We need a fan module for our 2U rack server that a technician can change while the server keeps running. The lid is off, one hand is free, there are no tools, and it should take under 30 seconds. It has to show which fan has failed. Each module must carry off 130 W with the air warming no more than 15 K, from 40 °C inlet air and against about 200 Pa. It gets 12 V and may draw 20 W. It runs day and night for five years. Drives sit beside the row, so it should pass on less vibration than a fan bolted to the chassis. A 12 mm test finger must not reach the blades, and moulded plastics must be V-0.

Room per module is 72 mm across the row, 55 mm along the air and 75 mm tall without the plug. Keep it under 160 g. We draw the sheet-metal bay ourselves, so tell us what openings or guides you want. Letting go should take 10 N at most, but a 25 N tug without releasing it must not bring it out. The board socket is fixed: 2 x 3 contacts at 3.0 mm pitch, with holes for 3 and 4 mm guide pins 17 mm apart. It carries 12 V, ground, PWM, speed and two lines for a fault signal. It can sit 0.4 mm out of place and needs up to 25 N to mate. The matching plug is a stock part. The bare fan should also fit our older servers: 60 mm square, four 4.3 mm holes on a 50 mm square.

We expect 200,000 a year, and parts plus assembly should stay under 12 dollars. We have moulding, presses, machining, sheet metal and assembly lines in house, and the usual suppliers for castings, rubber, springs, electronics, motors, bearings and connectors.

# The design

**What the server asks of the air**

At 40 °C, 130 W with a 15 K rise needs 130 / (1.13 × 1005 × 15) = 0.0076 m³/s, or 7.6 l/s, against 200 Pa. The rotor is 56.2 mm across. At 12,000 rpm its tips run at 35 m/s, where ½ρu² is about 700 Pa. I count on half of that, 350 Pa, at no flow. Pressure goes with speed squared, so 8,000 rpm would give only about 155 Pa and fail.

The other load cases are a 25 N tug on the latch, 25 N to mate the plug, and a pinch of 10 N at most.

**One rotor, and a grip that takes no room**

| Choice | Taken | Alternative | Why it loses |
|---|---|---|---|
| Rotors | one, in a 38 mm frame | two in line | housing and mounts take 10.5 mm of the 55; two stages of 36.5 mm do not fit in 44.5 |
| Grip | openings within the top panel | handle on top | 66 mm plus 16 mm for a finger is 82, over 75 |
| | | finger pocket beside the fan | 60 + 16 = 76 mm, over 72 |
| Latch | arm moulded in the carrier | separate lever and spring | more pieces to buy and fit, against the 12 dollar aim |
| Fan mount | six rubber isolators | duct moulded into the housing | passes on all vibration, and the bare fan no longer fits older servers |
| Bearings | two ball bearings | oiled sleeve | cheaper, but the shaft lies level and must run 43,800 hours without losing its oil |

An orange carrier holds the fan, plug and latch. A black inlet grille snaps over it. The carrier has no wall on the right, so the fan's flange forms that side and the plug can slide in from there.

**Pinch to release**

The round duct leaves the frame's corners empty, and a fingertip goes in there. The finger opening is a D, 16 mm long and 7.3 mm wide. The thumb sits in a scallop at the other end of the panel.

The latch arm is part of the left wall, about 1.5 mm thick. Two slots free it and end in 7 mm round eyes, which leave a neck 15 mm wide. The catch stands 2 mm proud, with a 30° ramp for going in and a square face for holding.

A 25 N tug acts about 1.75 mm outside the arm's middle. It bends the arm outward, further into the notch. The stress at the neck is 25 × 1.75 / (15 × 1.5² / 6) plus 25 / (15 × 1.5), about 9 MPa. Two lugs on the fan frame stop the arm in a pinch.

The bay needs a notch for the 6 × 4.5 mm catch, its holding edge 10.5 mm below the panel's face and its middle 20 mm from the outlet face; a rail up to 21 mm long in the 4 mm keyway, 12 mm from that face; and openings for both grilles and the plug. A 1 mm bevel and the flared keyway guide the module before the plug's pins arrive.

**A plug that finds its socket**

The plug floats 0.5 mm each way between two barbed jaws, and a tooth keeps it from going in upside down. The pins' points are chamfered by 1.2 and 1.7 mm. Ground stands 1 mm ahead of 12 V, and the signals 1 mm behind that. A soft-start switch on the driver board raises its supply slowly, so that the module can go in live. The model draws the board bare, without this switch or its other parts.

**Keeping the shake from the drives**

Apart from its leads, the fan touches the housing only through silicone isolators at three corners of each flange. The fourth corner of the grille holds the fault lamp. Each pad bears on a ring of 16.6 mm². At a modulus of about 1 MPa and 1.5 mm thickness that is 11 N/mm. Six pads under a 120 g fan ring at √(66,000 / 0.12) / 2π = 118 Hz. The fan turns at 200 Hz, so about half the shake along its axis gets through; sideways it must be measured. Below √2 × 118 = 167 Hz, or 10,000 rpm, the pads pass on more than bolts would, so the driver board's program, not in the model yet, must hold the running fan at 11,000 rpm or more, whatever the PWM line asks. There, at 183 Hz, 1 / ((183 / 118)² − 1) = 0.7 of the shake along the axis gets through. The vibration test has to confirm this floor, which costs noise and power at light load. The 0.3 mm squeeze also holds the grille against its hooks.

**Motor inside the hub**

A three-phase stator of 26 mm sits in a ring magnet of 27 mm bore, which leaves a 0.5 mm gap. A steel cup closes the magnetic path, and the hub over it comes to 35 mm. The bearings stand 20 mm apart between centres in a brass tube. A spring of 0.4 mm wire, compressed 2.5 mm at about 1.7 N/mm, preloads both with 4.2 N.

Five blades pass four struts, so they never all cross a strut at once. The blade tips clear the duct by 0.6 to 0.8 mm. Air drawn in at the hub's rim cools board and coils and leaves by five holes in the hub.

**Materials and processes at 200,000 a year**

| Piece | Material and process | What it asks of the shape |
|---|---|---|
| Carrier, inlet grille | PC-ABS V0, injection moulded with slides | draft, even walls, cored bosses |
| Fan frame | PBT-GF30 V0, moulded round the bearing tube | struts that part in one plane |
| Impeller | PBT-GF30 V0, moulded over the cup | blades that do not overlap along the axis |
| Isolators | silicone, 30 Shore A, compression moulded | parting at the pad's back |
| Bearing tube | brass C360, turned and knurled | a seat at each end |
| Bush | brass C260, turned, reamed, staked | thin neck, ductile metal |
| Shaft | stainless 420, turned, hardened, ground | plain pin |
| Rotor cup | steel DC01, drawn and zinc plated | 2 mm inside radius |
| Preload spring | spring steel, coiled | closed ends |
| Driver board | FR4, four layers | tall parts below |
| Labels | PET film, die cut | flat seats |

A die-cast aluminium frame is stiffer, but 17 cm³ at 1.1 g/cm³ more adds about 19 g and takes the module past the 160.

Bearings, wound stator, bonded magnet, clip, lamp and plug are bought.

**Order of assembly**

1. Solder the board to the stator and glue the stator on the tube in the frame. Tuck the leads into their strut.
2. Press the shaft into the bush, stake the bush in the moulded rotor, stick the label on the hub, glue in the magnet and balance.
3. Fit bearings, spring and rotor, push on the clip, then add the base's label and the isolators.
4. Fit the lamp to the grille, set the grille on the fan, and lower both into the carrier until the hooks snap.
5. Slide in the wired plug and test.

**Check against the brief**

| Target | Verdict |
|---|---|
| No tools; one hand, 30 s | no tools: met once the catch clears; one hand and time to be tested |
| Shows the failed fan | met, lamp beside the grip panel; the server lights it and limits its current |
| 130 W at 15 K, 200 Pa, 40 °C | to be tested; estimate 150 W |
| 12 V, 20 W | to be tested; 16.8 W expected |
| Five years | not shown; the bearings' grease life at 12,000 rpm must be worked out, then tested |
| Less vibration than a bolted fan | to be tested from the floor of 11,000 rpm up; missed below about 10,000 rpm, at each start and stop |
| 12 mm finger | met, widest grille gap 8 mm, blades 13 mm behind the face |
| V-0 | V-0 grades; to be tested at the thinnest walls |
| 72 × 55 × 75 mm | met: 64 with catch, 48.5, and 67 with the panel's tabs |
| 160 g | to be weighed; estimate 148 g without leads and the board's parts |
| Release 10 N | not shown: with a stiff root the catch needs 6 × 2,400 × 4.2 × 2 / (11² × 49) = 20 N; work out the wall's give, and thin or lengthen the arm if over 10 N |
| 25 N tug | to be tested; about 9 MPa at the neck, but 25 × 12 / 5.63 = 53 MPa if pulled by the finger ring, so the bay's wall must back the arm |
| Socket 0.4 mm out | to be tested in the bay; the 0.5 mm float leaves 0.1 mm to spare |
| 25 N mating | to be tested; the plug wall's corner is the place to watch |
| Socket pattern | met by the stock plug: 2 × 3 at 3.0, pins of 3 and 4 mm 17 apart |
| Bare fan in older servers | met: 60 square, 4.3 holes on 50 |
| 200,000 a year | processes chosen for it; output to be tested |
| 12 dollars | not costed; the moulded latch, snaps without screws and bonded magnet serve it |

Weak spots still open:

- The pads amplify vibration near 7,000 rpm, which the fan still passes through at each start and stop. Pads with more damping must cut this, or the buyer allow it.
- At its stop the catch's holding edge is only about 0.2 mm clear of the notch, and the end of its land not at all: the lugs must stand further back.
- With a stiff root, the 20 N pinch puts 20 × 16.5 / 5.63 = 59 MPa on the neck, about all that PC-ABS bears. Work this out with the wall's give too, thin or lengthen the arm if it stays high, then run a cycle test.
- The finger opening takes a fingertip only; gloves must be tried.
- There is no flap, so a stopped fan lets air flow back; the buyer must say whether the bay needs one.

design.py (build123d, millimetres) builds the pieces and their assembly, and ends with product, the parts list, where each made piece names the folder of its shop programs. Its other words: bodies: what moves as one, the first standing still; joins: how the copies of a body hold; joints: a tree, each at 0 in the pose drawn; stops: copies that meet at the end of a range; springs: their two ends; cables: drawn only; order: each copy with the way it comes from, and how far; show: about six seconds of the product at work; set: formed after fitting; part_of: the larger machine; in_place: wound, tied or threaded where it sits; limbs: a latch, tab or flap that bends as part of its piece; yearly: how many are made in a year; spec: the ratings, loads, sizes and flows of such a product; tools: tool points with their payload.

FILE: design.py
"""60 mm hot-swap server fan, lying on its outlet. In service the grip panel (-y) is on top and the plug (+y) points down."""
from math import cos, radians, sin, tan

from build123d import *


# Both shells; their outside and the catch suit the server maker's own bay
LEFT, RIGHT, DEPTH, CORNER_R = -32, 30, 66, 1
WIDTH, MIDDLE = RIGHT - LEFT, (LEFT + RIGHT) / 2
DRAFT, INSIDE_R = 0.6, 0.3
DISC_D, RING_DS, BAR, BAR_R = 14.5, (31, 50), 1.5, 0.6
MOUTH_D, MOUTH_W, MOUTH_L = 66, 56.6, 58.5
LEAD_IN, SEAM, SEAM_GAP = 1, 39.5, 0.3  # the gap lets the barbs snap home
FRONT_SNAPS, FRONT_SNAP_W = (MIDDLE - 18.5, MIDDLE + 18.5), 6.5
REAR_SNAPS, REAR_SNAP_W, HOOK_FREE, HOOK_R = (MIDDLE - 25, MIDDLE + 25), 4.5, (8, 5.5), 1.2  # the right hook stands on a wall that gives
LOOP_H, LOOP_SIDE, LOOP_PLAY, WINDOW_Z, WINDOW_H = 2, 1, 0.4, 1.5, 4.5
BARB, BARB_LAND, SNAP_PLAY, HOOK_PLAY = 0.8, 1.5, 0.1, 0.25
APRON_X, APRON_W, LUG_L, LUG_H = 18, 18, 1.2, 2.5  # apron and lug hold the plug wall's free corner between them

# Isolators, silicone of 30 Shore A: the fan rings on them at about 120 Hz, and turns at 200
PAD_D, PAD_T, SQUEEZE, PAD_SINK, PEG_D, PEG_H = 6.3, 1.5, 0.3, 0.5, 2.5, 2.5
SLEEVE_D, SLEEVE_H, SLEEVE_RIBS, SLEEVE_RIB, SLEEVE_TIGHT = 3.8, 3.4, 3, 1, 0.1

# Inlet grille
GRILLE_H, PLATE, SKIRT, EDGE_R = 9, 1.6, 1.2, 0.6
BOSS_D, RECESS_D, POST_CORE = 7, 4.5, 2.7
RIB_H, FAN_CLEAR = 1.4, 0.6
LAMP_X, LAMP_Z, LAMP_D, LAMP_PLAY, LAMP_SEAT, LAMP_CSK = -28, 4.8, 3, 0.1, 4, 4.8
LAMP_OPENING = [(-30.4, -18), (-30.4, -29), (-25.5, -29), (-25.5, -23.5), (-29.4, -18)]
VENT_X, VENT_Z, VENT_W, VENT_H = 5, 4.6, 31, 2.8
SLIT_AT, SLIT_W, SLIT_H = (-25, 30), 5.5, 1.5
RELIEFS = [(MIDDLE, -1, 9, 1.3), (14, 1, 14, 1.7)]  # x, side, length, depth
GUIDE_X, GUIDE_L, GUIDE_T, GUIDE_NIBS, NIB_R, PINCH, CLAMP_L = -28.9, 33, 1.2, 3, 0.65, 1.05, 2  # nibs and clamp pinch the lamp's leads

# Carrier
FLOOR, ROOM, PASS_W, PASS_T = 1.5, 60.6, 14, 0.9  # the lamp's leads pass behind the duct
KEYWAY_Z, KEYWAY_W, KEYWAY_L, KEYWAY_DEPTH = 12, 4, 21, 2.8
BACKS, BACK_W, BACK_T, BACK_PLAY = [(-10, -1), (10, -1), (11.5, 1)], 2.2, 1, 0.3  # x and side of the ribs that back the walls
GRIP_Z, RING_X, RING_R, FINGER_R = 20, -31, 11.75, 8
CRESCENT_X, CRESCENT_R, SCALLOP_X, SCALLOP_R, HORN_R = -27, 14.5, 31.5, 13.5, 2.5
TABS, TAB_W, TAB_H, TAB_OUT = (MIDDLE - 21.5, MIDDLE + 21.5), 9.5, 1.5, 1
CATCH_Y, CATCH_W, CATCH_OUT, CATCH_LAND, CATCH_RAMP = -22.5, 6, 2, 1, 30
ARM_ROOT, ARM_EYE, ARM_SWING = -11.5, 7, 11
JAW, JAW_SLIT, JAW_L, JAW_BARB, JAW_LAND = 1.2, 1.2, 16, 1, 0.8

# Fan frame, standard "fan 60": 60 square, four holes of 4.3 on a 50 square
FAN, FAN_H, HOLE_PITCH, HOLE_D = 60, 38, 50, 4.3
FLANGE, FAN_CORNER, DUCT_D, BORE_D, FLARE = 3.5, 4, 59.8, 57.1, 2
BASE_T, RIM_H, RIM_T, SOCKET_D, CLIP_ROOM_D = 1.8, 10.5, 1.2, 15, 12.4
STRUTS, STRUT_W, STRUT_H, STRUT_LEAN = 4, 2.2, 7, 86
LEAD_ANGLE, CHANNEL_W, CHANNEL_H, CHANNEL_FROM, NOTCH_ANGLE, NOTCH_FROM = 55, 3.2, 5.5, 11.5, 125, 32
KEEPERS, KEEPER_L, KEEPER_W, KEEPER_T, NIB_AT = [(20.5, 1), (25, -1)], 2.5, 1.9, 1.2, 29  # radius and side
STOP_X, STOP_Y, STOP_T, STOP_L, STOP_GAP = -27, -28, 1.2, 20, 18
LABEL_D, LABEL_T, LABEL_SINK = 16, 0.1, 0.2

# Impeller; from here on, heights count from the fan's outlet face
HUB_D, HUB_Z, HUB_H, HUB_R, HUB_EYE, KEY_HEAD, KEY_HEAD_H = 35, 12, 24.5, 3.5, 9, 4, 1
BLADES, ROTOR_D, BLADE_SPAN, BLADE_H, CAMBER, BLADE_LEAN = 5, 56.2, 62, 20.5, 0.3, 3
BLADE_TAIL, BLADE_NOSE, ROOT_SWELL, TIP_SWELL, HUB_DRAFT = 1.3, 0.9, 1.6, 0.8, 1  # along the axis; the edges are as thin as will fill
COOL_D, PUTTY_D, PUTTY_H, PUTTY_CIRCLE, REST_W = 3, 2, 0.6, 24.5, 1.5

# Motor: three phases, six teeth, eight poles
BEARING_D, BEARING_W, INNER_D, PITCH_D, BALL_D, SHAFT_D = 8, 4, 4.6, 5.5, 1.6, 3  # 693ZZ, bore and outside to ISO 15
TUBE_Z, TUBE_L, TUBE_D, TUBE_BORE, SEAT_D, FOOT_D, FOOT_H, FOOT_GROOVE = 3, 24, 10, 7, BEARING_D + 0.02, 11, 5, 1.5
SHAFT_Z, SHAFT_PLAY, SHAFT_TIGHT, CHAMFER = 1.2, 0.01, 0.03, 0.2  # a plain pin: it slides in the bearings and is tight in the bush
CLIP_D, CLIP_T, GROOVE_D, GROOVE_W = 4.5, 0.5, 1.9, 0.55  # DIN 6799
SPRING_D, SPRING_WIRE, SPRING_L, SPRING_FREE = 4.1, 0.4, 4, 6.5
BUSH_D, BUSH_H, NECK_D, NECK_PLAY, LIP_D, LIP_H = 8, 3, 5.5, 0.06, 6.5, 0.5
CUP_ID, CUP_T, CUP_H, CUP_R, KEYS, KEY_D, KEY_CIRCLE = 30, 1, 22, 2, 5, 2.5, 20
MAGNET_D, MAGNET_ID, MAGNET_H = 29.95, 27, 14
TEETH, STATOR_D, STACK, STATOR_Z, GLUE = 6, 26, 12, 15, 0.06
SHOE_D, YOKE_D, TOOTH, SLOT_MOUTH, END_T, END_D, COLLAR_T, KNOCK = 22.4, 14, 4, 2, 0.7, 24.4, 1, 0.8  # over the insulation
COIL_FROM, COIL_L, COIL_T, TERMINAL_D, TERMINAL_ANGLES = 7.3, 3.2, 1.9, 0.7, (180, 240, 300)
BOARD_D, BOARD_BORE, BOARD_T, BOARD_HOLE, PAD_R, PAD_PITCH, INDEX_R, INDEX_PLAY = 32, 10.4, 1, 0.9, 12.5, 2.2, 1, 0.2

# Blind-mate plug of the server maker's own pattern, 2 x 3 contacts at 3.0 pitch:
# 12 V, ground, PWM, speed, and the lamp's pair, whose current the server limits
PLUG_X, PLUG_W, PLUG_H, PLUG_NOSE, PLUG_PITCH, FLOAT = 23, 7.4, 10.4, 8, 3, 0.5
EAR_W, EAR_H, EAR_T, EAR_GAP, PIN_DS, PIN_L, PIN_PITCH, CONTACT = 9.4, 25, 1.2, 3, (3, 4), 11, 17, 1.6
SHANK_H, CORNER_W, CORNER_H = 14, 2, 2.8  # one corner of the shank is cut away as a key
SETBACKS = (1.6, 0.6, 2.6, 2.6, 2.6, 2.6)  # of the contacts from the nose: ground makes first, the signals last

# Leads: colour, and the radius and height at which each leaves the channel
FAN_LEADS, LEAD_D, LAMP_LEGS = [("red", 32.4, 2), ("black", 32.4, 2), ("blue", 31, 3.5), ("yellow", 31, 3.5)], 1.2, 2.5

FAN_Z = FLOOR - PAD_SINK + PAD_T - SQUEEZE
FAN_TOP = FAN_Z + FAN_H
BOARD_Z = TUBE_Z + FOOT_H + 1
SPRING_Z = TUBE_Z + TUBE_L
BUSH_Z = SPRING_Z + SPRING_L
CUP_TOP = BUSH_Z + BUSH_H + CUP_T
SHAFT_L = CUP_TOP + LIP_H - SHAFT_Z
BUSH_BORE = SHAFT_D - SHAFT_PLAY - SHAFT_TIGHT
MAGNET_Z = STATOR_Z + (STACK - MAGNET_H) / 2
INDEX_AT = (-HUB_D / 2 + RIM_T, 0)
BEARING_ZS = (TUBE_Z, SPRING_Z - BEARING_W)
PLUG_Y = DEPTH / 2 + 0.2 - EAR_GAP - EAR_T
SNAPS = [(x, -1, FRONT_SNAP_W) for x in FRONT_SNAPS] + [(x, 1, REAR_SNAP_W) for x in REAR_SNAPS]
BOSSES = [(HOLE_PITCH / 2, -HOLE_PITCH / 2), (-HOLE_PITCH / 2, HOLE_PITCH / 2)]
POST_AT = (HOLE_PITCH / 2, HOLE_PITCH / 2)
MOUNTS = [*BOSSES, POST_AT]  # the lamp takes the fourth corner
WAYS = [(i * PLUG_PITCH / 2, k * PLUG_PITCH) for k in (-1, 0, 1) for i in (-1, 1)]
SLOPE = tan(radians(DRAFT))
UP, DOWN = [0, 0, 1], [0, 0, -1]
ON_BASE = (Align.CENTER, Align.CENTER, Align.MIN)
FROM_LEFT, FROM_BELOW = (Align.MIN, Align.CENTER), (Align.CENTER, Align.MIN)


def polar(angle, along, across=0):
    """A place measured along and across a radius."""
    a = radians(angle)
    return along * cos(a) - across * sin(a), along * sin(a) + across * cos(a)


PAD_GRID = [(PAD_R + i * PAD_PITCH / 2, k * PAD_PITCH / 2) for i in (-1, 1) for k in (-1, 1)]
PADS = [polar(LEAD_ANGLE, *p) for p in PAD_GRID]  # 12 V, ground, PWM, speed
TERMINALS = [polar(angle, (SHOE_D + END_D) / 4) for angle in TERMINAL_ANGLES]


def wall_plane(side, inset=0):
    """The front (side -1) or rear (1) face: x across, y up, the normal pointing to -y."""
    return Plane.XZ.offset(-side * (DEPTH / 2 - inset))


def lead_in():
    """The module's outline, bevelled all round the end that enters the bay."""
    with BuildPart() as block:
        with Locations((MIDDLE, 0)):
            Box(WIDTH, DEPTH, SEAM + GRILLE_H, align=ON_BASE)
        chamfer(block.faces().sort_by(Axis.Y)[-1].edges(), LEAD_IN)
    return block.part


def grille_bars():
    inner, outer = RING_DS
    with BuildSketch() as bars:
        Circle((outer + BAR) / 2)
        Circle((outer - BAR) / 2, mode=Mode.SUBTRACT)
        Circle((inner + BAR) / 2)
        with PolarLocations(0, 2, start_angle=45, angular_range=180):
            Rectangle(MOUTH_D + BAR, BAR)
        Circle((inner - BAR) / 2, mode=Mode.SUBTRACT)
        with PolarLocations(0, 2, angular_range=180):
            Rectangle(DEPTH, BAR)
    return bars.sketch


def grille_openings():
    with BuildSketch() as openings:
        Circle(MOUTH_D / 2)
        Rectangle(MOUTH_W, MOUTH_L, mode=Mode.INTERSECT)
        add(grille_bars(), mode=Mode.SUBTRACT)
        Circle(DISC_D / 2, mode=Mode.SUBTRACT)
        with GridLocations(HOLE_PITCH, HOLE_PITCH, 2, 2):
            Circle(BOSS_D / 2 + 0.5, mode=Mode.SUBTRACT)
        fillet([v for v in openings.vertices() if Vector(v).length < RING_DS[1] / 2 + BAR], BAR_R)
    return openings.sketch


def fan_relief():
    """The right skirt is cut back over the fan."""
    with BuildPart() as relief, Locations((RIGHT, 0)):
        Box(3 * SKIRT, FAN + 2 * (FAN_CLEAR - LUG_L), FAN_TOP + FAN_CLEAR - SEAM, align=ON_BASE)
    return relief.part


def make_inlet_grille():
    under, seat = GRILLE_H - PLATE, FAN_TOP + PAD_T - SQUEEZE - SEAM
    with BuildPart() as grille:
        with BuildSketch(), Locations((MIDDLE, 0)):
            RectangleRounded(WIDTH, DEPTH, CORNER_R)
        extrude(amount=GRILLE_H, taper=DRAFT)
        fillet(grille.edges().group_by(Axis.Z)[-1], EDGE_R)
        add(Pos(0, 0, -SEAM) * lead_in(), mode=Mode.INTERSECT)
        with BuildPart(mode=Mode.SUBTRACT) as hollow:
            with BuildSketch(), Locations((MIDDLE, 0)):
                Rectangle(WIDTH - 2 * SKIRT, DEPTH - 2 * SKIRT)
            extrude(amount=under, taper=DRAFT)
            fillet(hollow.edges() - hollow.edges().group_by(Axis.Z)[0], INSIDE_R)
        add(fan_relief(), mode=Mode.SUBTRACT)
        # The bars are ribbed underneath, out to the skirt
        with BuildSketch(Plane.XY.offset(under)):
            add(grille_bars())
            with Locations((MIDDLE, 0)):
                Rectangle(WIDTH - SKIRT, DEPTH - 2 * SKIRT - 1, mode=Mode.INTERSECT)
        extrude(amount=-RIB_H, taper=2)
        # Bosses and post press on the isolators; a clamp pinches the lamp's leads against the rear boss
        with BuildSketch(Plane.XY.offset(under)):
            with Locations(*BOSSES):
                Circle(BOSS_D / 2)
            with Locations(POST_AT):
                Circle(PAD_D / 2)
            with Locations(BOSSES[0]):  # tied to the skirt
                Rectangle(RIGHT - SKIRT / 2 - HOLE_PITCH / 2, BOSS_D / 2, align=FROM_LEFT)
            with Locations(BOSSES[1]), PolarLocations(BOSS_D / 2 + PINCH, 1, -45):
                Rectangle(CLAMP_L, 2 * NIB_R, align=FROM_LEFT)
        extrude(amount=seat - under, taper=DRAFT)
        with BuildSketch(Plane.XY.offset(seat)), Locations(*MOUNTS):
            Circle(PEG_D / 2)
        extrude(amount=SQUEEZE - PAD_T - PEG_H, taper=1)
        with BuildSketch(Plane.XY.offset(GRILLE_H)):
            with Locations(*BOSSES):
                Circle(RECESS_D / 2)
            with Locations(POST_AT):
                Circle(POST_CORE / 2)
        extrude(amount=seat - under, taper=1, mode=Mode.SUBTRACT)
        # Guide, skirt and the fan's flange shut the lamp's leads in; nibs grip them
        low = FAN_TOP + FAN_CLEAR - SEAM
        with BuildSketch(Plane.XY.offset(under)), Locations((GUIDE_X, 0)):
            Rectangle(GUIDE_T, GUIDE_L)
        extrude(amount=low - under, taper=DRAFT)
        with Locations((LEFT + SKIRT + PINCH + NIB_R, 0, low)), GridLocations(0, GUIDE_L / 2 - GUIDE_T, 1, GUIDE_NIBS):
            Cone(NIB_R - (under - low) * SLOPE, NIB_R, under - low, align=ON_BASE)
        # Lamp seat
        with BuildSketch(Plane.XY.offset(LAMP_Z - LAMP_D / 2 - 1)), Locations((LAMP_X + LAMP_D / 2 + 1, LAMP_SEAT - DEPTH / 2)):
            Rectangle(LAMP_D + 2.5, LAMP_SEAT - SKIRT / 2, align=Align.MAX)
        extrude(amount=LAMP_D + 2.5, taper=-DRAFT)
        with Locations(wall_plane(-1).location * Pos(LAMP_X, LAMP_Z)):
            CounterSinkHole((LAMP_D + LAMP_PLAY) / 2, LAMP_CSK / 2, LAMP_SEAT + 0.1, 100)
        with BuildSketch(Plane.XY.offset(under)):
            add(grille_openings())
            Polygon(*LAMP_OPENING, align=None)
            with Locations(SLIT_AT):
                Rectangle(SLIT_W, SLIT_H)
        extrude(amount=PLATE, taper=2, mode=Mode.SUBTRACT)
        # Snap loops and their windows
        for x, side, width in SNAPS:
            with BuildSketch(wall_plane(side)), Locations((x, -LOOP_H)):
                Rectangle(width + 2 * LOOP_SIDE, LOOP_H, align=FROM_BELOW)
            extrude(amount=side * SKIRT)
            with BuildSketch(wall_plane(side)), Locations((x, WINDOW_Z)):
                Rectangle(width, WINDOW_H, align=FROM_BELOW)
            extrude(amount=side * (SKIRT + 0.1), mode=Mode.SUBTRACT)
        # Apron outside and lug inside the plug wall
        with BuildSketch(wall_plane(1)), Locations((APRON_X, -LOOP_H)):
            Rectangle(APRON_W, LOOP_H, align=FROM_BELOW)
        extrude(amount=SKIRT)
        with Locations((RIGHT, FAN / 2 + FAN_CLEAR, 0)):
            Box(SKIRT, LUG_L, LUG_H, align=Align.MAX)
        with BuildSketch(wall_plane(1)), Locations((VENT_X, VENT_Z)):
            Rectangle(VENT_W, VENT_H)
        extrude(amount=SKIRT + 0.1, mode=Mode.SUBTRACT)
        for x, side, length, depth in RELIEFS:
            with Locations((x, side * DEPTH / 2, GRILLE_H)):
                Box(length, depth * 2**0.5, depth * 2**0.5, rotation=(45, 0, 0), mode=Mode.SUBTRACT)
    return grille.part


def carrier_room():
    """The drafted room for the fan, open to the right."""
    with BuildPart() as room:
        with BuildSketch(Plane.XY.offset(FLOOR)), Locations((-ROOM / 2, 0)):
            Rectangle(2 * ROOM, ROOM, align=FROM_LEFT)
        extrude(amount=2 * FAN_H, taper=-DRAFT)
        fillet(room.edges().group_by(Axis.Z)[0], INSIDE_R)
        with BuildSketch(Plane.XY.offset(FLOOR)):
            Rectangle(PASS_W, ROOM / 2 + PASS_T, align=FROM_BELOW)
        extrude(amount=2 * FAN_H, taper=-DRAFT)
    return room.part

def make_carrier():
    pocket = SKIRT + SNAP_PLAY
    reach = DEPTH / 2 - FAN / 2
    with BuildPart() as carrier:
        with BuildSketch(), Locations((MIDDLE, 0)):
            RectangleRounded(WIDTH, DEPTH, CORNER_R)
        extrude(amount=SEAM - SEAM_GAP)
        add(lead_in(), mode=Mode.INTERSECT)
        with BuildSketch(wall_plane(1)), Locations((APRON_X, SEAM)):
            Rectangle(APRON_W + 2 * LOOP_PLAY, 2 * (LOOP_H + LOOP_PLAY))
        extrude(amount=pocket, mode=Mode.SUBTRACT)
        # Hooks: a pocket for the grille's loop, a stem and a ramped barb; the rear ones are cut free, so that they can bend
        for x, side, width in SNAPS:
            root, depth, radius = (HOOK_FREE[REAR_SNAPS.index(x)], reach, HOOK_R) if side > 0 else (LOOP_H + LOOP_PLAY, pocket, INSIDE_R)
            with BuildSketch(wall_plane(side)), Locations((x, SEAM)):
                RectangleRounded(width + 2 * (LOOP_SIDE + LOOP_PLAY), 2 * root, radius)
            extrude(amount=side * depth, mode=Mode.SUBTRACT)
            low, high, y = SEAM + WINDOW_Z, SEAM + WINDOW_Z + WINDOW_H, DEPTH / 2 - pocket
            foot, tip = SEAM - root, y + SNAP_PLAY + BARB
            hook = [(ROOM / 2, foot), (y + INSIDE_R, foot), (y, foot + INSIDE_R), (y, low), (tip, low), (tip, low + BARB_LAND), (y - SNAP_PLAY, high), (ROOM / 2, high)]
            with BuildSketch(Plane.YZ.offset(x)):
                Polygon(*[(side * u, v) for u, v in hook][::side], align=None)
            extrude(amount=width / 2 - HOOK_PLAY, both=True)
        add(carrier_room(), mode=Mode.SUBTRACT)
        # Ribs stop panel and plug wall on the fan's upper flange under a push, so that the hooks stay in their windows
        with BuildSketch(Plane.XY.offset(SEAM - SEAM_GAP)), Locations(*[(x, side * (FAN / 2 + BACK_PLAY + BACK_T / 2)) for x, side in BACKS]):
            Rectangle(BACK_W, BACK_T)
        extrude(amount=FLOOR / 2 + SEAM_GAP - SEAM, taper=-DRAFT)
        # Outlet grille, and seats and pegs for the isolators
        with BuildSketch(Plane.XY.offset(FLOOR)):
            add(grille_openings())
        extrude(amount=-FLOOR, taper=2, mode=Mode.SUBTRACT)
        with BuildSketch(Plane.XY.offset(FLOOR)), Locations(*MOUNTS):
            Circle(PAD_D / 2 + SQUEEZE)
        extrude(amount=-PAD_SINK, mode=Mode.SUBTRACT)
        with BuildSketch(Plane.XY.offset(FLOOR - PAD_SINK)), Locations(*MOUNTS):
            Circle(PEG_D / 2)
        extrude(amount=PAD_T - SQUEEZE + PEG_H, taper=1)
        # Grip panel: crescent, finger ring and thumb scallop
        with BuildSketch(wall_plane(-1)):
            with Locations((CRESCENT_X - CRESCENT_R, GRIP_Z)):
                SlotCenterToCenter(2 * CRESCENT_R, 2 * CRESCENT_R)
            with Locations((RING_X - RING_R, GRIP_Z)):
                SlotCenterToCenter(2 * RING_R, 2 * RING_R, mode=Mode.SUBTRACT)
            with BuildSketch():
                with Locations((RING_X, GRIP_Z)):
                    Circle(FINGER_R)
                with Locations((-ROOM / 2, GRIP_Z)):
                    Rectangle(WIDTH, SEAM, align=FROM_LEFT, mode=Mode.INTERSECT)
            with BuildSketch() as scallop:
                with Locations((SCALLOP_X, GRIP_Z)):
                    Circle(SCALLOP_R)
                with Locations((RIGHT, GRIP_Z)):
                    Rectangle(SCALLOP_R + 2, SEAM, align=FROM_LEFT)
                fillet([v for v in scallop.vertices() if v.X < SCALLOP_X and 0 < abs(v.Y - GRIP_Z) < SCALLOP_R], HORN_R)
        extrude(amount=-reach, mode=Mode.SUBTRACT)
        with BuildSketch(wall_plane(-1)), Locations(*[(x, 0) for x in TABS]):
            Rectangle(TAB_W, TAB_H, align=FROM_BELOW)
        extrude(amount=TAB_OUT, taper=5)
        # Two slots free the latch arm, which carries the catch; they end in round eyes that spread the bend at its root
        slot = CRESCENT_R - RING_R
        with BuildSketch(Plane.YZ.offset(LEFT)), Locations((ARM_ROOT - ARM_EYE / 2, GRIP_Z)):
            with GridLocations(0, 2 * RING_R + slot, 1, 2):
                Rectangle(DEPTH, slot, align=(Align.MAX, Align.CENTER))
            with GridLocations(0, 2 * CRESCENT_R - ARM_EYE, 1, 2):
                Circle(ARM_EYE / 2)
        extrude(amount=-LEFT - ROOM / 2, mode=Mode.SUBTRACT)
        with BuildSketch(Plane.XY.offset(GRIP_Z)), Locations((LEFT, CATCH_Y)):
            Polygon((0, 0), (0, CATCH_LAND + CATCH_OUT / tan(radians(CATCH_RAMP))), (-CATCH_OUT, CATCH_LAND), (-CATCH_OUT, 0), align=None)
        extrude(amount=CATCH_W / 2, both=True)
        # A flared keyway takes the bay's rail before the guide pins enter; turned round, the module stands on the rail
        half = KEYWAY_W / 2
        outline = [(-KEYWAY_L, half), (-3 * LEAD_IN, half), (0, half + LEAD_IN)]
        with BuildSketch(Plane.YZ.offset(LEFT)), Locations((DEPTH / 2, KEYWAY_Z)):
            Polygon(*[(u, -v) for u, v in outline], *outline[::-1], align=None)
        extrude(amount=KEYWAY_DEPTH, mode=Mode.SUBTRACT)
        # The plug slides in from the right between two barbed jaws, and floats there; a tooth keeps it out upside down
        end, half = PLUG_W / 2 + FLOAT, SHANK_H / 2 + FLOAT
        mouth, edge = SHANK_H / 2 - JAW_BARB, RIGHT - PLUG_X
        outline = [(-end, half), (end, half), (end, mouth), (end + JAW_LAND, mouth), (edge, half)]
        with BuildSketch(wall_plane(1)):
            with Locations((PLUG_X, GRIP_Z)):
                Polygon(*[(u, -v) for u, v in outline], *outline[::-1], align=None)
            with Locations((PLUG_X - end, GRIP_Z + half - CORNER_H)):
                Rectangle(CORNER_W, CORNER_H, align=Align.MIN, mode=Mode.SUBTRACT)
            with Locations((RIGHT, GRIP_Z)), GridLocations(0, 2 * (half + JAW) + JAW_SLIT, 1, 2):
                SlotOverall(2 * JAW_L, JAW_SLIT)
            with Locations((RIGHT - JAW_L, GRIP_Z)), GridLocations(0, 2 * half - JAW_SLIT, 1, 2):
                SlotOverall(JAW_L - edge, JAW_SLIT, align=FROM_LEFT)
        extrude(amount=reach, mode=Mode.SUBTRACT)
    return carrier.part


def frame_waist():
    """What lies between the flanges, outside the duct, drafted toward both sides."""
    with BuildPart() as waist:
        with BuildSketch(Plane.YZ), Locations((0, FAN_H / 2)):
            Rectangle(2 * FAN, FAN_H - 2 * FLANGE)
        extrude(amount=FAN, taper=-DRAFT)
        mirror(about=Plane.YZ)
        Cylinder(DUCT_D / 2, FAN_H, align=ON_BASE, mode=Mode.SUBTRACT)
    return waist.part


def keepers():
    with BuildSketch() as tabs, PolarLocations(0, 1, LEAD_ANGLE):
        with Locations(*[(along, side * (CHANNEL_W - KEEPER_W) / 2) for along, side in KEEPERS]):
            Rectangle(KEEPER_L, KEEPER_W)
    return tabs.sketch


def lead_channel():
    """The leads are tucked behind two keepers, and two nibs at the mouth grip them against a pull."""
    with BuildPart() as channel:
        with BuildSketch(Plane.YZ.rotated((0, 0, LEAD_ANGLE)).offset(CHANNEL_FROM)):
            Trapezoid(CHANNEL_W, CHANNEL_H, 88, align=FROM_BELOW)
        extrude(amount=FAN / 2)
        extrude(keepers(), CHANNEL_H, mode=Mode.SUBTRACT)
        with BuildSketch(), Locations(*[polar(LEAD_ANGLE, NIB_AT, side * CHANNEL_W / 2) for side in (-1, 1)]):
            Circle(CHANNEL_W / 2 - PINCH)
        extrude(amount=CHANNEL_H, taper=-DRAFT, mode=Mode.SUBTRACT)
    return channel.part


def key_notches():
    # Notches in the lower flange clear the carrier's ribs, so that the fan seats one way only
    with BuildPart() as notches, Locations(*[(x, side * FAN / 2) for x, side in BACKS]):
        Box(BACK_W + 1.5, 1, FLANGE + 0.5, align=ON_BASE)
    return notches.part


def make_fan_frame():
    with BuildPart() as frame:
        with BuildSketch():
            RectangleRounded(FAN, FAN, FAN_CORNER)
            with GridLocations(HOLE_PITCH, HOLE_PITCH, 2, 2):
                Circle(HOLE_D / 2, mode=Mode.SUBTRACT)
        extrude(amount=FAN_H)
        add([frame_waist(), key_notches()], mode=Mode.SUBTRACT)
        # Two lugs stop the latch arm just behind its ring, and leave the finger room between them
        lug = (FAN_H - STOP_GAP - FLANGE) / 2
        with BuildSketch(Plane.YZ.offset(STOP_X)), Locations((STOP_Y, GRIP_Z - FAN_Z)), GridLocations(0, STOP_GAP + lug, 1, 2):
            Rectangle(STOP_T, lug)
        extrude(amount=STOP_L, taper=-DRAFT)
        top = BORE_D / 2 + FAN_H * SLOPE
        Cone(BORE_D / 2, top, FAN_H, align=ON_BASE, mode=Mode.SUBTRACT)
        with BuildPart(mode=Mode.SUBTRACT), Locations((0, 0, FAN_H - FLARE)):  # the inlet flares into the corners
            Cone(BORE_D / 2, BORE_D / 2 + FLARE, FLARE, align=ON_BASE)
            Box(FAN - 2, FAN - 2, FLARE, align=ON_BASE, mode=Mode.INTERSECT)
        # Struts and motor base
        for k in range(STRUTS):
            with BuildSketch(Plane.YZ.rotated((0, 0, LEAD_ANGLE + k * 360 / STRUTS)).offset(HUB_D / 2 - 1)):
                Trapezoid(STRUT_W if k else CHANNEL_W + 2.8, STRUT_H, STRUT_LEAN, align=FROM_BELOW)
            extrude(amount=top + 0.5 - (HUB_D / 2 - 1))
        Cone(HUB_D / 2, HUB_D / 2 - RIM_H * SLOPE, RIM_H, align=ON_BASE)
        with BuildSketch(Plane.XY.offset(RIM_H)):
            Circle(HUB_D / 2 - RIM_T)
        extrude(amount=BASE_T - RIM_H, taper=DRAFT, mode=Mode.SUBTRACT)
        with Locations(INDEX_AT):  # a rib in the board's notch turns its leads to the channel
            Cone(INDEX_R + RIM_H * SLOPE, INDEX_R, RIM_H, align=ON_BASE)
        Cone(SOCKET_D / 2, SOCKET_D / 2 - BOARD_Z * SLOPE, BOARD_Z, align=ON_BASE)
        with Locations((0, 0, TUBE_Z)):
            add(tube_outside(), mode=Mode.SUBTRACT)
        Cylinder(CLIP_ROOM_D / 2, TUBE_Z, align=ON_BASE, mode=Mode.SUBTRACT)
        Cylinder(LABEL_D / 2 + 0.3, LABEL_SINK, align=ON_BASE, mode=Mode.SUBTRACT)
        # Channel for the fan's leads, with a window over each keeper, and a notch for the lamp's
        add(lead_channel(), mode=Mode.SUBTRACT)
        extrude(Pos(0, 0, KEEPER_T) * keepers(), STRUT_H, taper=-DRAFT, mode=Mode.SUBTRACT)
        with BuildSketch(Plane.XY.offset(FAN_H)), PolarLocations(NOTCH_FROM, 1, NOTCH_ANGLE):
            Rectangle(FAN / 4, CHANNEL_W, align=FROM_LEFT)
        extrude(amount=-FLANGE, mode=Mode.SUBTRACT)
    return frame.part


def make_isolator():
    with BuildPart() as isolator:
        Cylinder(PAD_D / 2, PAD_T, align=ON_BASE)
        Cylinder(SLEEVE_D / 2, PAD_T + SLEEVE_H, align=ON_BASE)
        with PolarLocations((HOLE_D + SLEEVE_TIGHT - SLEEVE_RIB) / 2, SLEEVE_RIBS):  # only the ribs touch the fan's hole
            Cylinder(SLEEVE_RIB / 2, PAD_T + SLEEVE_H, align=ON_BASE)
        Hole((PEG_D - SLEEVE_TIGHT) / 2, PAD_T + PEG_H + SQUEEZE)
    return isolator.part


def tube_outside():
    with BuildPart() as tube:
        Cylinder(FOOT_D / 2, FOOT_H, align=ON_BASE)  # knurled
        with Locations((0, 0, FOOT_H / 2)):
            Cylinder(FOOT_D / 2, FOOT_GROOVE, mode=Mode.SUBTRACT)
        Cylinder(TUBE_D / 2, TUBE_L, align=ON_BASE)
        chamfer(tube.edges().sort_by(Axis.Z)[-1], CHAMFER)
    return tube.part


def make_bearing_tube():
    with BuildPart() as tube:
        add(tube_outside())
        with Locations(Plane.XY.offset(TUBE_L), -Plane.XY):
            CounterBoreHole(TUBE_BORE / 2, SEAT_D / 2, BEARING_W, TUBE_L / 2)
        mouths = tube.edges().filter_by(GeomType.CIRCLE).filter_by(lambda e: abs(e.radius - SEAT_D / 2) < 0.01).sort_by(Axis.Z)
        chamfer([mouths[0], mouths[-1]], CHAMFER)
    return tube.part


def blade_stations():
    """From trailing to leading edge: the share of the chord, and a plane through the camber line."""
    for s in [k / 6 for k in range(7)]:
        yield s, Plane(Pos(0, 0, BLADE_H * (s + CAMBER * s * (1 - s))) * Rot(0, 0, s * BLADE_SPAN) * Rot(90 + BLADE_LEAN, 0, 0))


def under_blades(reach):
    """What lies under the blades' camber lines, out to reach."""
    with BuildPart() as one:
        for s, plane in blade_stations():
            with BuildSketch(plane), Locations((CUP_ID / 2, 0)):
                Rectangle(reach - CUP_ID / 2, HUB_H, align=(Align.MIN, Align.MAX))
        loft()
    with BuildPart() as five, PolarLocations(0, BLADES):
        add(one.part)
    return five.part


def make_impeller():
    with BuildPart() as blade:
        for s, plane in blade_stations():
            swelling = 2.6 * s * (1 - s) ** 0.5  # thickest a third behind the nose
            root, tip = [(BLADE_TAIL * (1 - s) + BLADE_NOSE * s + swell * swelling) / 2 for swell in (ROOT_SWELL, TIP_SWELL)]
            with BuildSketch(plane):
                Polygon((HUB_D / 2 - 1, -root), (ROTOR_D / 2 + 1, -tip), (ROTOR_D / 2 + 1, tip), (HUB_D / 2 - 1, root), align=None)
        loft()
    lean = HUB_H * tan(radians(HUB_DRAFT))
    with BuildPart() as impeller:
        # Under the blades the hub is drafted downward, elsewhere upward
        Cone(HUB_D / 2 + 0.05, HUB_D / 2 + 0.05 + lean, HUB_H, align=ON_BASE)
        add(under_blades(FAN / 2), mode=Mode.INTERSECT)
        with BuildPart() as hub:
            Cone(HUB_D / 2, HUB_D / 2 - lean, HUB_H, align=ON_BASE)
            fillet(hub.edges().sort_by(Axis.Z)[-1], HUB_R)
        with PolarLocations(0, BLADES):
            add(blade.part)
        Cylinder(ROTOR_D / 2, HUB_H, align=ON_BASE, mode=Mode.INTERSECT)
        with Locations(Pos(0, 0, CUP_TOP - HUB_Z) * Rot(180, 0, 0)):
            add(cup_form(CUP_T, HUB_H), mode=Mode.SUBTRACT)
            add(cup_keys())
        # Holes let air through the motor; pockets take the balancing putty
        Cylinder(HUB_EYE / 2, HUB_H, align=ON_BASE, mode=Mode.SUBTRACT)
        with Locations((0, 0, HUB_H)):
            with PolarLocations(KEY_CIRCLE / 2, KEYS, 180 / KEYS):
                Hole(COOL_D / 2 + 0.3, HUB_Z + HUB_H - CUP_TOP)
            with PolarLocations(PUTTY_CIRCLE / 2, 2 * KEYS, 90 / KEYS):
                Hole(PUTTY_D / 2, PUTTY_H)
    return impeller.part


def cup_keys():
    """The impeller is moulded over the cup: headed keys pass through its holes, and run on to rests for the magnet."""
    with BuildPart() as keys:
        with BuildSketch(Plane.XY.offset(CUP_T)), PolarLocations(KEY_CIRCLE / 2, KEYS):
            Circle(KEY_HEAD / 2)
            Rectangle((CUP_ID - KEY_CIRCLE) / 2, REST_W, align=FROM_LEFT)
        extrude(amount=KEY_HEAD_H)
        with BuildSketch(Plane.XY.offset(CUP_TOP - MAGNET_Z - MAGNET_H)), PolarLocations(MAGNET_ID / 2, KEYS):
            Rectangle(2 * REST_W, REST_W, align=FROM_LEFT)
        extrude(amount=MAGNET_Z + MAGNET_H + CUP_T - CUP_TOP, taper=-DRAFT)
        add(cup_form(0), mode=Mode.INTERSECT)
        with PolarLocations(KEY_CIRCLE / 2, KEYS):
            Cylinder(KEY_D / 2, CUP_T, align=ON_BASE)
    return keys.part


def cup_form(skin, height=CUP_H):
    """The cup's inside (skin 0) or outside (skin CUP_T), mouth up."""
    with BuildPart() as form:
        with Locations((0, 0, CUP_T - skin)):
            Cylinder(CUP_ID / 2 + skin, height - CUP_T + skin, align=ON_BASE)
        fillet(form.edges().sort_by(Axis.Z)[0], CUP_R + skin)
    return form.part


def make_rotor_cup():
    with BuildPart() as cup:
        add(cup_form(CUP_T))
        add(cup_form(0), mode=Mode.SUBTRACT)
        Hole(NECK_D / 2)
        with PolarLocations(KEY_CIRCLE / 2, KEYS):
            Hole(KEY_D / 2)
        with PolarLocations(KEY_CIRCLE / 2, KEYS, 180 / KEYS):
            Hole(COOL_D / 2)
    return cup.part


def make_bush(staked=True):
    neck_d, lip_d = (NECK_D, LIP_D) if staked else (NECK_D - NECK_PLAY,) * 2
    lip_h = LIP_H * (LIP_D**2 - BUSH_BORE**2) / (lip_d**2 - BUSH_BORE**2)
    with BuildPart() as bush:
        Cylinder(BUSH_D / 2, BUSH_H, align=ON_BASE)
        Cylinder(neck_d / 2, BUSH_H + CUP_T, align=ON_BASE)
        with Locations((0, 0, BUSH_H + CUP_T)):
            Cylinder(lip_d / 2, lip_h, align=ON_BASE)
        if not staked:
            chamfer(bush.edges().sort_by(Axis.Z)[-1], CHAMFER)
        Hole(BUSH_BORE / 2)
        chamfer(bush.edges().group_by(Axis.Z)[0].sort_by(SortBy.RADIUS)[-1], CHAMFER)
    return bush.part


def make_shaft():
    with BuildPart() as shaft:
        Cylinder((SHAFT_D - SHAFT_PLAY) / 2, SHAFT_L, align=ON_BASE)
        chamfer(shaft.edges().filter_by(GeomType.CIRCLE), CHAMFER)
        with Locations((0, 0, TUBE_Z - SHAFT_Z - GROOVE_W)):
            add(ring(2 * SHAFT_D, GROOVE_D, GROOVE_W), mode=Mode.SUBTRACT)
    return shaft.part


def make_stator_core():
    """The interlocked stack with its moulded-on insulation. One collar stands on the board, the other stops the rotor in a knock."""
    low, high = BOARD_Z + BOARD_T - STATOR_Z, CUP_TOP - CUP_T - KNOCK - STATOR_Z
    with BuildPart() as core:
        Cylinder(STATOR_D / 2, STACK, align=ON_BASE)
        with Locations((0, 0, STACK / 2)):
            Cylinder(END_D / 2, STACK + 2 * END_T)
        with Locations((0, 0, -END_T - COIL_T)):  # guards on the pole shoes
            add(ring(END_D, SHOE_D, STACK + 2 * (END_T + COIL_T)))
        with BuildSketch():
            Circle(SHOE_D / 2)
            Circle(YOKE_D / 2, mode=Mode.SUBTRACT)
            with PolarLocations(0, TEETH):
                Rectangle(STATOR_D, TOOTH, align=FROM_LEFT, mode=Mode.SUBTRACT)
            with PolarLocations(SHOE_D / 2 - 1, TEETH, 180 / TEETH):
                Rectangle(STATOR_D, SLOT_MOUTH, align=FROM_LEFT)
        extrude(amount=2 * STACK, both=True, mode=Mode.SUBTRACT)
        with Locations((0, 0, low)):
            Cylinder(TUBE_D / 2 + COLLAR_T, high - low, align=ON_BASE)
        Hole((TUBE_D + GLUE) / 2)
    return core.part


def make_winding():
    high = STACK + 2 * END_T
    with BuildPart() as coil:
        with BuildSketch(Plane.YZ.offset(COIL_FROM)), Locations((0, STACK / 2)):
            RectangleRounded(TOOTH + 2 * COIL_T, high + 2 * COIL_T, COIL_T)
            Rectangle(TOOTH, high, mode=Mode.SUBTRACT)
        extrude(amount=COIL_L)
    with BuildPart() as winding:
        with PolarLocations(0, TEETH):
            add(coil.part)
        with Locations((0, 0, STACK + END_T + COIL_T / 2)):  # the wire runs on from coil to coil
            Torus(COIL_FROM + 1, TERMINAL_D / 2)
        # Three terminal pins stand in the guards, with the wire's ends wrapped round them
        with BuildSketch(Plane.XY.offset(-END_T - COIL_T)), Locations(*TERMINALS):
            Circle(TERMINAL_D / 2)
        extrude(amount=BOARD_Z - 1 - STATOR_Z + END_T + COIL_T)
        with Locations((0, 0, -END_T - COIL_T - TERMINAL_D / 2)):
            for angle in TERMINAL_ANGLES:
                with PolarLocations((SHOE_D + END_D) / 4, 1, angle):
                    Box(COIL_L, TERMINAL_D / 2, TERMINAL_D, align=(Align.MAX, Align.CENTER, Align.CENTER))
    return winding.part


def make_driver_board():
    with BuildPart() as board:
        add(ring(BOARD_D, BOARD_BORE, BOARD_T))
        with Locations(*TERMINALS, *PADS):
            Hole(BOARD_HOLE / 2)
        with Locations(INDEX_AT):
            Hole(INDEX_R + INDEX_PLAY)
    return board.part


def ring(outside, bore, height):
    with BuildPart() as part:
        with BuildSketch():
            Circle(outside / 2)
            Circle(bore / 2, mode=Mode.SUBTRACT)
        extrude(amount=height)
    return part.part


def make_magnet():
    return ring(MAGNET_D, MAGNET_ID, MAGNET_H)


def make_preload_spring():
    return ring(SPRING_D, SPRING_D - 2 * SPRING_WIRE, SPRING_L)


def make_inner_ring():
    with BuildPart() as inner:
        add(ring(INNER_D, SHAFT_D, BEARING_W))
        with Locations((0, 0, BEARING_W / 2)):
            Torus(PITCH_D / 2, BALL_D / 2, mode=Mode.SUBTRACT)
    return inner.part

def make_outer_ring():
    with BuildPart() as outer:
        add(ring(BEARING_D, BEARING_D - 1.4, BEARING_W))
        with Locations((0, 0, 0.3)):  # shields
            add(ring(BEARING_D, INNER_D + 0.1, BEARING_W - 0.6))
        with Locations((0, 0, BEARING_W / 2)):
            Torus(PITCH_D / 2, BALL_D / 2 - 0.01)
    return outer.part


def make_clip():
    with BuildPart() as clip:
        add(ring(CLIP_D, GROOVE_D, CLIP_T))
        Box(CLIP_D, 0.85 * GROOVE_D, CLIP_T, align=(Align.MIN, Align.CENTER, Align.MIN), mode=Mode.SUBTRACT)
    return clip.part


def make_label():
    with BuildPart() as label:
        Cylinder(LABEL_D / 2, LABEL_T, align=ON_BASE)
    return label.part


def make_lamp():
    with BuildPart() as lamp:
        Cylinder(LAMP_D / 2, 5.15, align=ON_BASE)
        fillet(lamp.edges().sort_by(Axis.Z)[-1], LAMP_D / 2 - 0.1)
        Cylinder(1.9, 1, align=ON_BASE)
        with GridLocations(LAMP_LEGS, 0, 2, 1):
            Box(0.5, 0.5, 4, align=(Align.CENTER, Align.CENTER, Align.MAX))
    return lamp.part


def make_plug_housing():
    front = 2 * EAR_T + EAR_GAP
    with BuildPart() as plug:
        Box(PLUG_W, SHANK_H, front, align=ON_BASE)
        with Locations((-PLUG_W / 2, -SHANK_H / 2)):
            Box(CORNER_W, CORNER_H, front, align=Align.MIN, mode=Mode.SUBTRACT)
        with Locations((0, 0, 0), (0, 0, EAR_T + EAR_GAP)):
            Box(EAR_W, EAR_H, EAR_T, align=ON_BASE)
        with Locations((0, 0, front)):
            Box(PLUG_W, PLUG_H, PLUG_NOSE, align=ON_BASE)
        chamfer(plug.edges().group_by(Axis.Z)[-1], 0.8)
        for side, d in zip((-1, 1), PIN_DS):  # pointed guide pins lead the contacts; being unequal, they mate one way only
            with Locations((0, side * PIN_PITCH / 2, front)):
                Cylinder(d / 2, PIN_L, align=ON_BASE)
            chamfer(plug.edges(Select.LAST).sort_by(Axis.Z)[-1], d / 2 - 0.3)
        with BuildSketch(), Locations(*[(x, -z) for x, z in WAYS]):
            Rectangle(CONTACT, CONTACT)
        extrude(amount=front + PLUG_NOSE, mode=Mode.SUBTRACT)
    return plug.part


def make_plug_contacts():
    with BuildPart() as contacts:
        for (x, z), setback in zip(WAYS, SETBACKS):
            with Locations((x, -z)):
                Box(CONTACT, CONTACT, 2 * EAR_T + EAR_GAP + PLUG_NOSE - setback, align=ON_BASE)
            with Locations((x, -z, EAR_GAP + EAR_T)):
                Box(0.7, 0.7, 2 * PLUG_NOSE, align=ON_BASE, mode=Mode.SUBTRACT)
    return contacts.part


def in_fan(z, flipped=False):
    return Pos(0, 0, FAN_Z + z) * Rot(180 * flipped, 0, 0)


if __name__ == "__main__":
    isolator, label, inner_ring, outer_ring = make_isolator(), make_label(), make_inner_ring(), make_outer_ring()
    at_plug = Location((PLUG_X, PLUG_Y, GRIP_Z), (-90, 0, 0))
    assembly = Compound(children=[
        Location() * make_carrier(),  # Carrier-1
        Pos(0, 0, SEAM) * make_inlet_grille(),  # Inlet grille-1
        Location((LAMP_X, LAMP_SEAT + 1 - DEPTH / 2, SEAM + LAMP_Z), (90, 0, 0)) * Rot(0, 0, 90) * make_lamp(),  # Fault lamp-1
        at_plug * make_plug_housing(),  # Plug housing-1
        at_plug * make_plug_contacts(),  # Plug contacts-1
        *[Pos(x, y) * place * isolator for place in (in_fan(-PAD_T), in_fan(FAN_H + PAD_T, True)) for x, y in MOUNTS],  # Isolator
        in_fan(0) * make_fan_frame(),  # Fan frame-1
        *[in_fan(z) * label for z in (LABEL_SINK - LABEL_T, HUB_Z + HUB_H)],  # Label
        in_fan(TUBE_Z) * make_bearing_tube(),  # Bearing tube-1
        in_fan(BOARD_Z) * make_driver_board(),  # Driver board-1
        in_fan(STATOR_Z) * make_stator_core(),  # Stator core-1
        in_fan(STATOR_Z) * make_winding(),  # Winding-1
        *[in_fan(z) * outer_ring for z in BEARING_ZS],  # Bearing outer ring
        *[in_fan(z) * inner_ring for z in BEARING_ZS],  # Bearing inner ring
        in_fan(SHAFT_Z) * make_shaft(),  # Shaft-1
        in_fan(TUBE_Z - CLIP_T) * make_clip(),  # Clip-1
        in_fan(SPRING_Z) * make_preload_spring(),  # Preload spring-1
        in_fan(BUSH_Z) * make_bush(),  # Bush-1
        in_fan(CUP_TOP, True) * make_rotor_cup(),  # Rotor cup-1
        in_fan(MAGNET_Z) * make_magnet(),  # Magnet-1
        in_fan(HUB_Z) * make_impeller(),  # Impeller-1
    ])


def fan_lead(pad, way, radius, z):
    """From a pad of the board, along the channel and up the duct to a contact of the plug."""
    along, across = pad
    out, lane = [*polar(LEAD_ANGLE, 1), 0], across * LEAD_D / PAD_PITCH
    return to_plug(way, -1, ([*polar(LEAD_ANGLE, along, across), FAN_Z + BOARD_Z], DOWN),
                   *[([*polar(LEAD_ANGLE, r, lane), FAN_Z + z], out) for r in (HUB_D / 2, radius - 2)],
                   ([*polar(LEAD_ANGLE, radius, lane), FAN_Z + z + FLANGE], UP))


def lamp_lead(way, k):
    """From a leg of the lamp, behind the guide, through the clamp, down the frame's notch and round the duct to the plug."""
    lane, back = k * LEAD_D / 2, [0, 1, 0]
    x, z = LEFT + SKIRT + LEAD_D / 2, SEAM + GRILLE_H - PLATE - RIB_H - LEAD_D + lane
    round_duct = [([*polar(angle, DUCT_D / 2 + LEAD_D / 2 + 0.1), GRIP_Z + EAR_H / 2 + lane], [*polar(angle, 0, -1), 0]) for angle in (110, 90, 70)]
    return to_plug(way, 1, ([LAMP_X, LAMP_SEAT + 5 - DEPTH / 2, SEAM + LAMP_Z + k * LAMP_LEGS / 2], back),
                   *[([x, end * GUIDE_L / 2, z], back) for end in (-1, 1)],
                   ([*polar(135, HOLE_PITCH / 2**0.5 - (BOSS_D + PINCH) / 2), z], [1, 1, 0]),
                   *[([*polar(NOTCH_ANGLE, NOTCH_FROM + LEAD_D, -lane), height], DOWN) for height in (FAN_TOP, FAN_TOP - FLANGE)], *round_duct)


def to_plug(way, side, *route):
    x, z = PLUG_X + way[0], GRIP_Z + way[1]
    entry = ([x, PLUG_Y - 3 - way[0] / 2, z + 2 * side], [0, 0, -side]), ([x, PLUG_Y, z], [0, 1, 0])
    return [["carrier", *station] for station in (*route, *entry)]


ISOLATORS = [f"Isolator-{k + 1}" for k in range(2 * len(MOUNTS))]
# The stator is bought wound; flow and pressure are those that the motor gives with this impeller
STATOR = "wound stator 26 x 12 of frameless three-phase fan motor 12 V 16.8 W 12000 rpm, for 57 CFM 350 Pa"
BEARING = {"bought": "ball bearing 693ZZ, 3 x 8 x 4", "material": "bearing steel", "finish": "steel"}
PLUG = "blind-mate connector plug 2 x 3, 3.0 pitch, 5 A, keyed, ground first, float 0.5"
product = {
    "name": "60 mm hot-swap server fan",
    "yearly": 200000,
    "part_of": "2U rack server",
    "pieces": {
        "Carrier": {"folder": "carrier", "material": "PC-ABS V0", "finish": "#bd4116 plastic"},
        "Inlet grille": {"folder": "inlet_grille", "material": "PC-ABS V0", "finish": "#1c1d20 plastic"},
        "Fan frame": {"folder": "fan_frame", "material": "PBT-GF30 V0", "finish": "black plastic"},
        "Impeller": {"folder": "impeller", "material": "PBT-GF30 V0", "finish": "black plastic"},
        "Isolator": {"folder": "isolator", "material": "silicone", "finish": "black rubber"},
        "Bearing tube": {"folder": "bearing_tube", "material": "brass C360", "finish": "brass"},
        "Bush": {"folder": "bush", "material": "brass C260", "finish": "brass", "set": True},
        "Shaft": {"folder": "shaft", "material": "stainless steel 420", "finish": "stainless steel"},
        "Rotor cup": {"folder": "rotor_cup", "material": "steel DC01", "finish": "zinc steel"},
        "Preload spring": {"folder": "preload_spring", "material": "spring steel", "finish": "steel"},
        "Driver board": {"folder": "driver_board", "material": "FR4", "finish": "green"},
        "Label": {"folder": "label", "material": "PET", "finish": "black plastic"},
        "Stator core": {"bought": STATOR, "material": "electrical steel M270-35A", "finish": "steel", "grams": 25},
        "Winding": {"bought": "enamelled copper wire, class F, supplied wound on the stator: three phases, 1150 rpm/V, 0.2 ohm",
                    "material": "copper", "finish": "copper", "grams": 11},
        "Magnet": {"bought": "ring magnet 29.95 x 27 x 14, bonded NdFeB BNM-8, Br 0.63 T, eight poles", "material": "bonded NdFeB", "finish": "dark grey", "grams": 11},
        "Bearing outer ring": {**BEARING, "grams": 0.6},
        "Bearing inner ring": {**BEARING, "grams": 0.25},
        "Clip": {"bought": "DIN6799 1.9"},
        "Fault lamp": {"bought": "LED 3", "finish": "#9db83c plastic"},
        "Plug housing": {"bought": PLUG, "material": "PA66 V0", "finish": "black plastic", "grams": 1.5},
        "Plug contacts": {"bought": PLUG, "material": "phosphor bronze", "finish": "gold", "grams": 0.5},
    },
    "bodies": {"carrier": ["Carrier-1"],
               "rotor": ["Impeller-1", "Rotor cup-1", "Magnet-1", "Bush-1", "Shaft-1", "Clip-1", "Preload spring-1", "Label-2", "Bearing inner ring-1", "Bearing inner ring-2"]},
    "joins": [["Inlet grille-1", "Carrier-1", "snap"], ["Plug housing-1", "Carrier-1", "snap"], ["Fault lamp-1", "Inlet grille-1", "glue"],
              ["Fan frame-1", "Bearing tube-1", "overmould"], ["Label-1", "Fan frame-1", "glue"], ["Label-2", "Impeller-1", "glue"],
              ["Bearing outer ring-1", "Bearing tube-1", "glue"], ["Bearing outer ring-2", "Bearing tube-1", "glue"],
              *[[isolator, "Fan frame-1", "press"] for isolator in ISOLATORS],
              ["Stator core-1", "Bearing tube-1", "glue"], ["Winding-1", "Stator core-1", "tie"], ["Winding-1", "Driver board-1", "solder"],
              ["Impeller-1", "Rotor cup-1", "overmould"], ["Magnet-1", "Rotor cup-1", "glue"],
              ["Bush-1", "Rotor cup-1", "stake"], ["Shaft-1", "Bush-1", "press"], ["Clip-1", "Shaft-1", "snap"]],
    "joints": [{"name": "spin", "type": "hinge", "on": "carrier", "moves": "rotor", "at": [0, 0, FAN_Z + TUBE_Z], "axis": UP}],
    "limbs": [{"name": "latch", "of": "Carrier-1", "at": [(LEFT - ROOM / 2) / 2, ARM_ROOT, GRIP_Z], "axis": UP, "range": [0, ARM_SWING],
               "box": [[LEFT - CATCH_OUT - 1, -DEPTH / 2 - 1, GRIP_Z - RING_R - 0.2], [RING_X + RING_R + 0.2, ARM_ROOT, GRIP_Z + RING_R + 0.2]]}],
    "stops": [{"joint": "latch", "at": ARM_SWING, "between": ["latch", "Fan frame-1"]}],
    "springs": [{"copy": "Preload spring-1", "from": ["rotor", [0, 0, FAN_Z + SPRING_Z]], "to": ["rotor", [0, 0, FAN_Z + BUSH_Z]]}],
    "cables": [*[{"d": LEAD_D, "finish": f"{colour} plastic", "through": fan_lead(pad, way, radius, z)}
                 for pad, way, (colour, radius, z) in zip(PAD_GRID, WAYS, FAN_LEADS)],
               *[{"d": LEAD_D, "finish": "#2c5a2e plastic", "through": lamp_lead(way, k)} for way, k in zip(WAYS[4:], (-1, 1))]],
    "order": [
        {"group": "stator", "steps": [
            {"put": ["Stator core-1"]},
            {"put": ["Winding-1"], "in_place": "wound"},  # by the stator's maker
            {"put": ["Driver board-1"], "from": DOWN, "travel": 10}]},  # programmed, and with its four leads soldered on
        {"group": "spindle", "steps": [
            {"put": ["Bush-1"]},
            {"put": ["Shaft-1"], "from": DOWN, "travel": 10}]},  # short end first, onto the stop of the anvil; the neck is staked later
        {"group": "rotor", "steps": [
            {"put": ["Rotor cup-1"]},
            {"put": ["Impeller-1"], "from": UP, "travel": 30},  # moulded over the cup, not pushed on
            {"put": ["@spindle"], "from": DOWN, "travel": 30},
            {"put": ["Label-2"], "from": UP, "travel": 5},
            {"put": ["Magnet-1"], "from": DOWN, "travel": 30},
            {"put": ["Preload spring-1"], "from": DOWN, "travel": 35}]},
        {"group": "fan", "steps": [
            {"put": ["Bearing tube-1"]},
            {"put": ["Fan frame-1"], "from": DOWN, "travel": 45},  # moulded round the tube, not pushed on
            {"put": ["@stator"], "from": UP, "travel": 35},
            {"put": ["Bearing outer ring-1", "Bearing inner ring-1"], "from": DOWN, "travel": 10},
            {"put": ["Bearing outer ring-2", "Bearing inner ring-2"], "from": UP, "travel": 20},
            {"put": ["@rotor"], "from": UP, "travel": 40},
            {"put": ["Clip-1"], "path": [[-3.7, 0, 0], [0, 0, -6]]},
            {"put": ["Label-1"], "from": DOWN, "travel": 5},
            {"put": ISOLATORS[:len(MOUNTS)], "from": DOWN, "travel": 5},
            {"put": ISOLATORS[len(MOUNTS):], "from": UP, "travel": 5}]},
        {"group": "cover", "steps": [{"put": ["Inlet grille-1"]}, {"put": ["Fault lamp-1"], "path": [[0, 5, 0], [0, 0, -10]]}]},
        # The lamp's leads are pressed into guide and clamp, and drawn taut through the notch: their slack lies outside the duct
        {"group": "covered fan", "steps": [{"put": ["@fan"]}, {"put": ["@cover"], "from": UP, "travel": 15}]},
        {"put": ["Carrier-1"]},
        {"put": ["@covered fan"], "from": UP, "travel": 55},
        {"put": ["Plug housing-1", "Plug contacts-1"], "from": [1, 0, 0], "travel": 15}],  # all six leads are crimped and loaded first
    "show": [{"move": {"spin": 1440}, "seconds": 3, "steady": True}, {"light": True, "seconds": 1},
             {"move": {"latch": ARM_SWING}, "seconds": 1}, {"move": {"latch": 0}, "seconds": 1}],
    "spec": {"size": [WIDTH + CATCH_OUT, None, SEAM + GRILLE_H], "volts": 12, "watts": 16.8, "grams": 140,
             "mates": [["Fan frame-1", "fan 60"]],
             "swap": {"pull": [0, -1, 0], "grip": "Carrier-1", "release": "latch", "tools": False},
             "air": {"in": UP, "watts": 150, "rise": 15},
             "floats": {"Plug housing-1": FLOAT},
             "loads": [{"on": "Carrier-1", "newtons": 28, "way": [0, 1, 0], "at": [LEFT - CATCH_OUT / 2, CATCH_Y, GRIP_Z]}]},
}
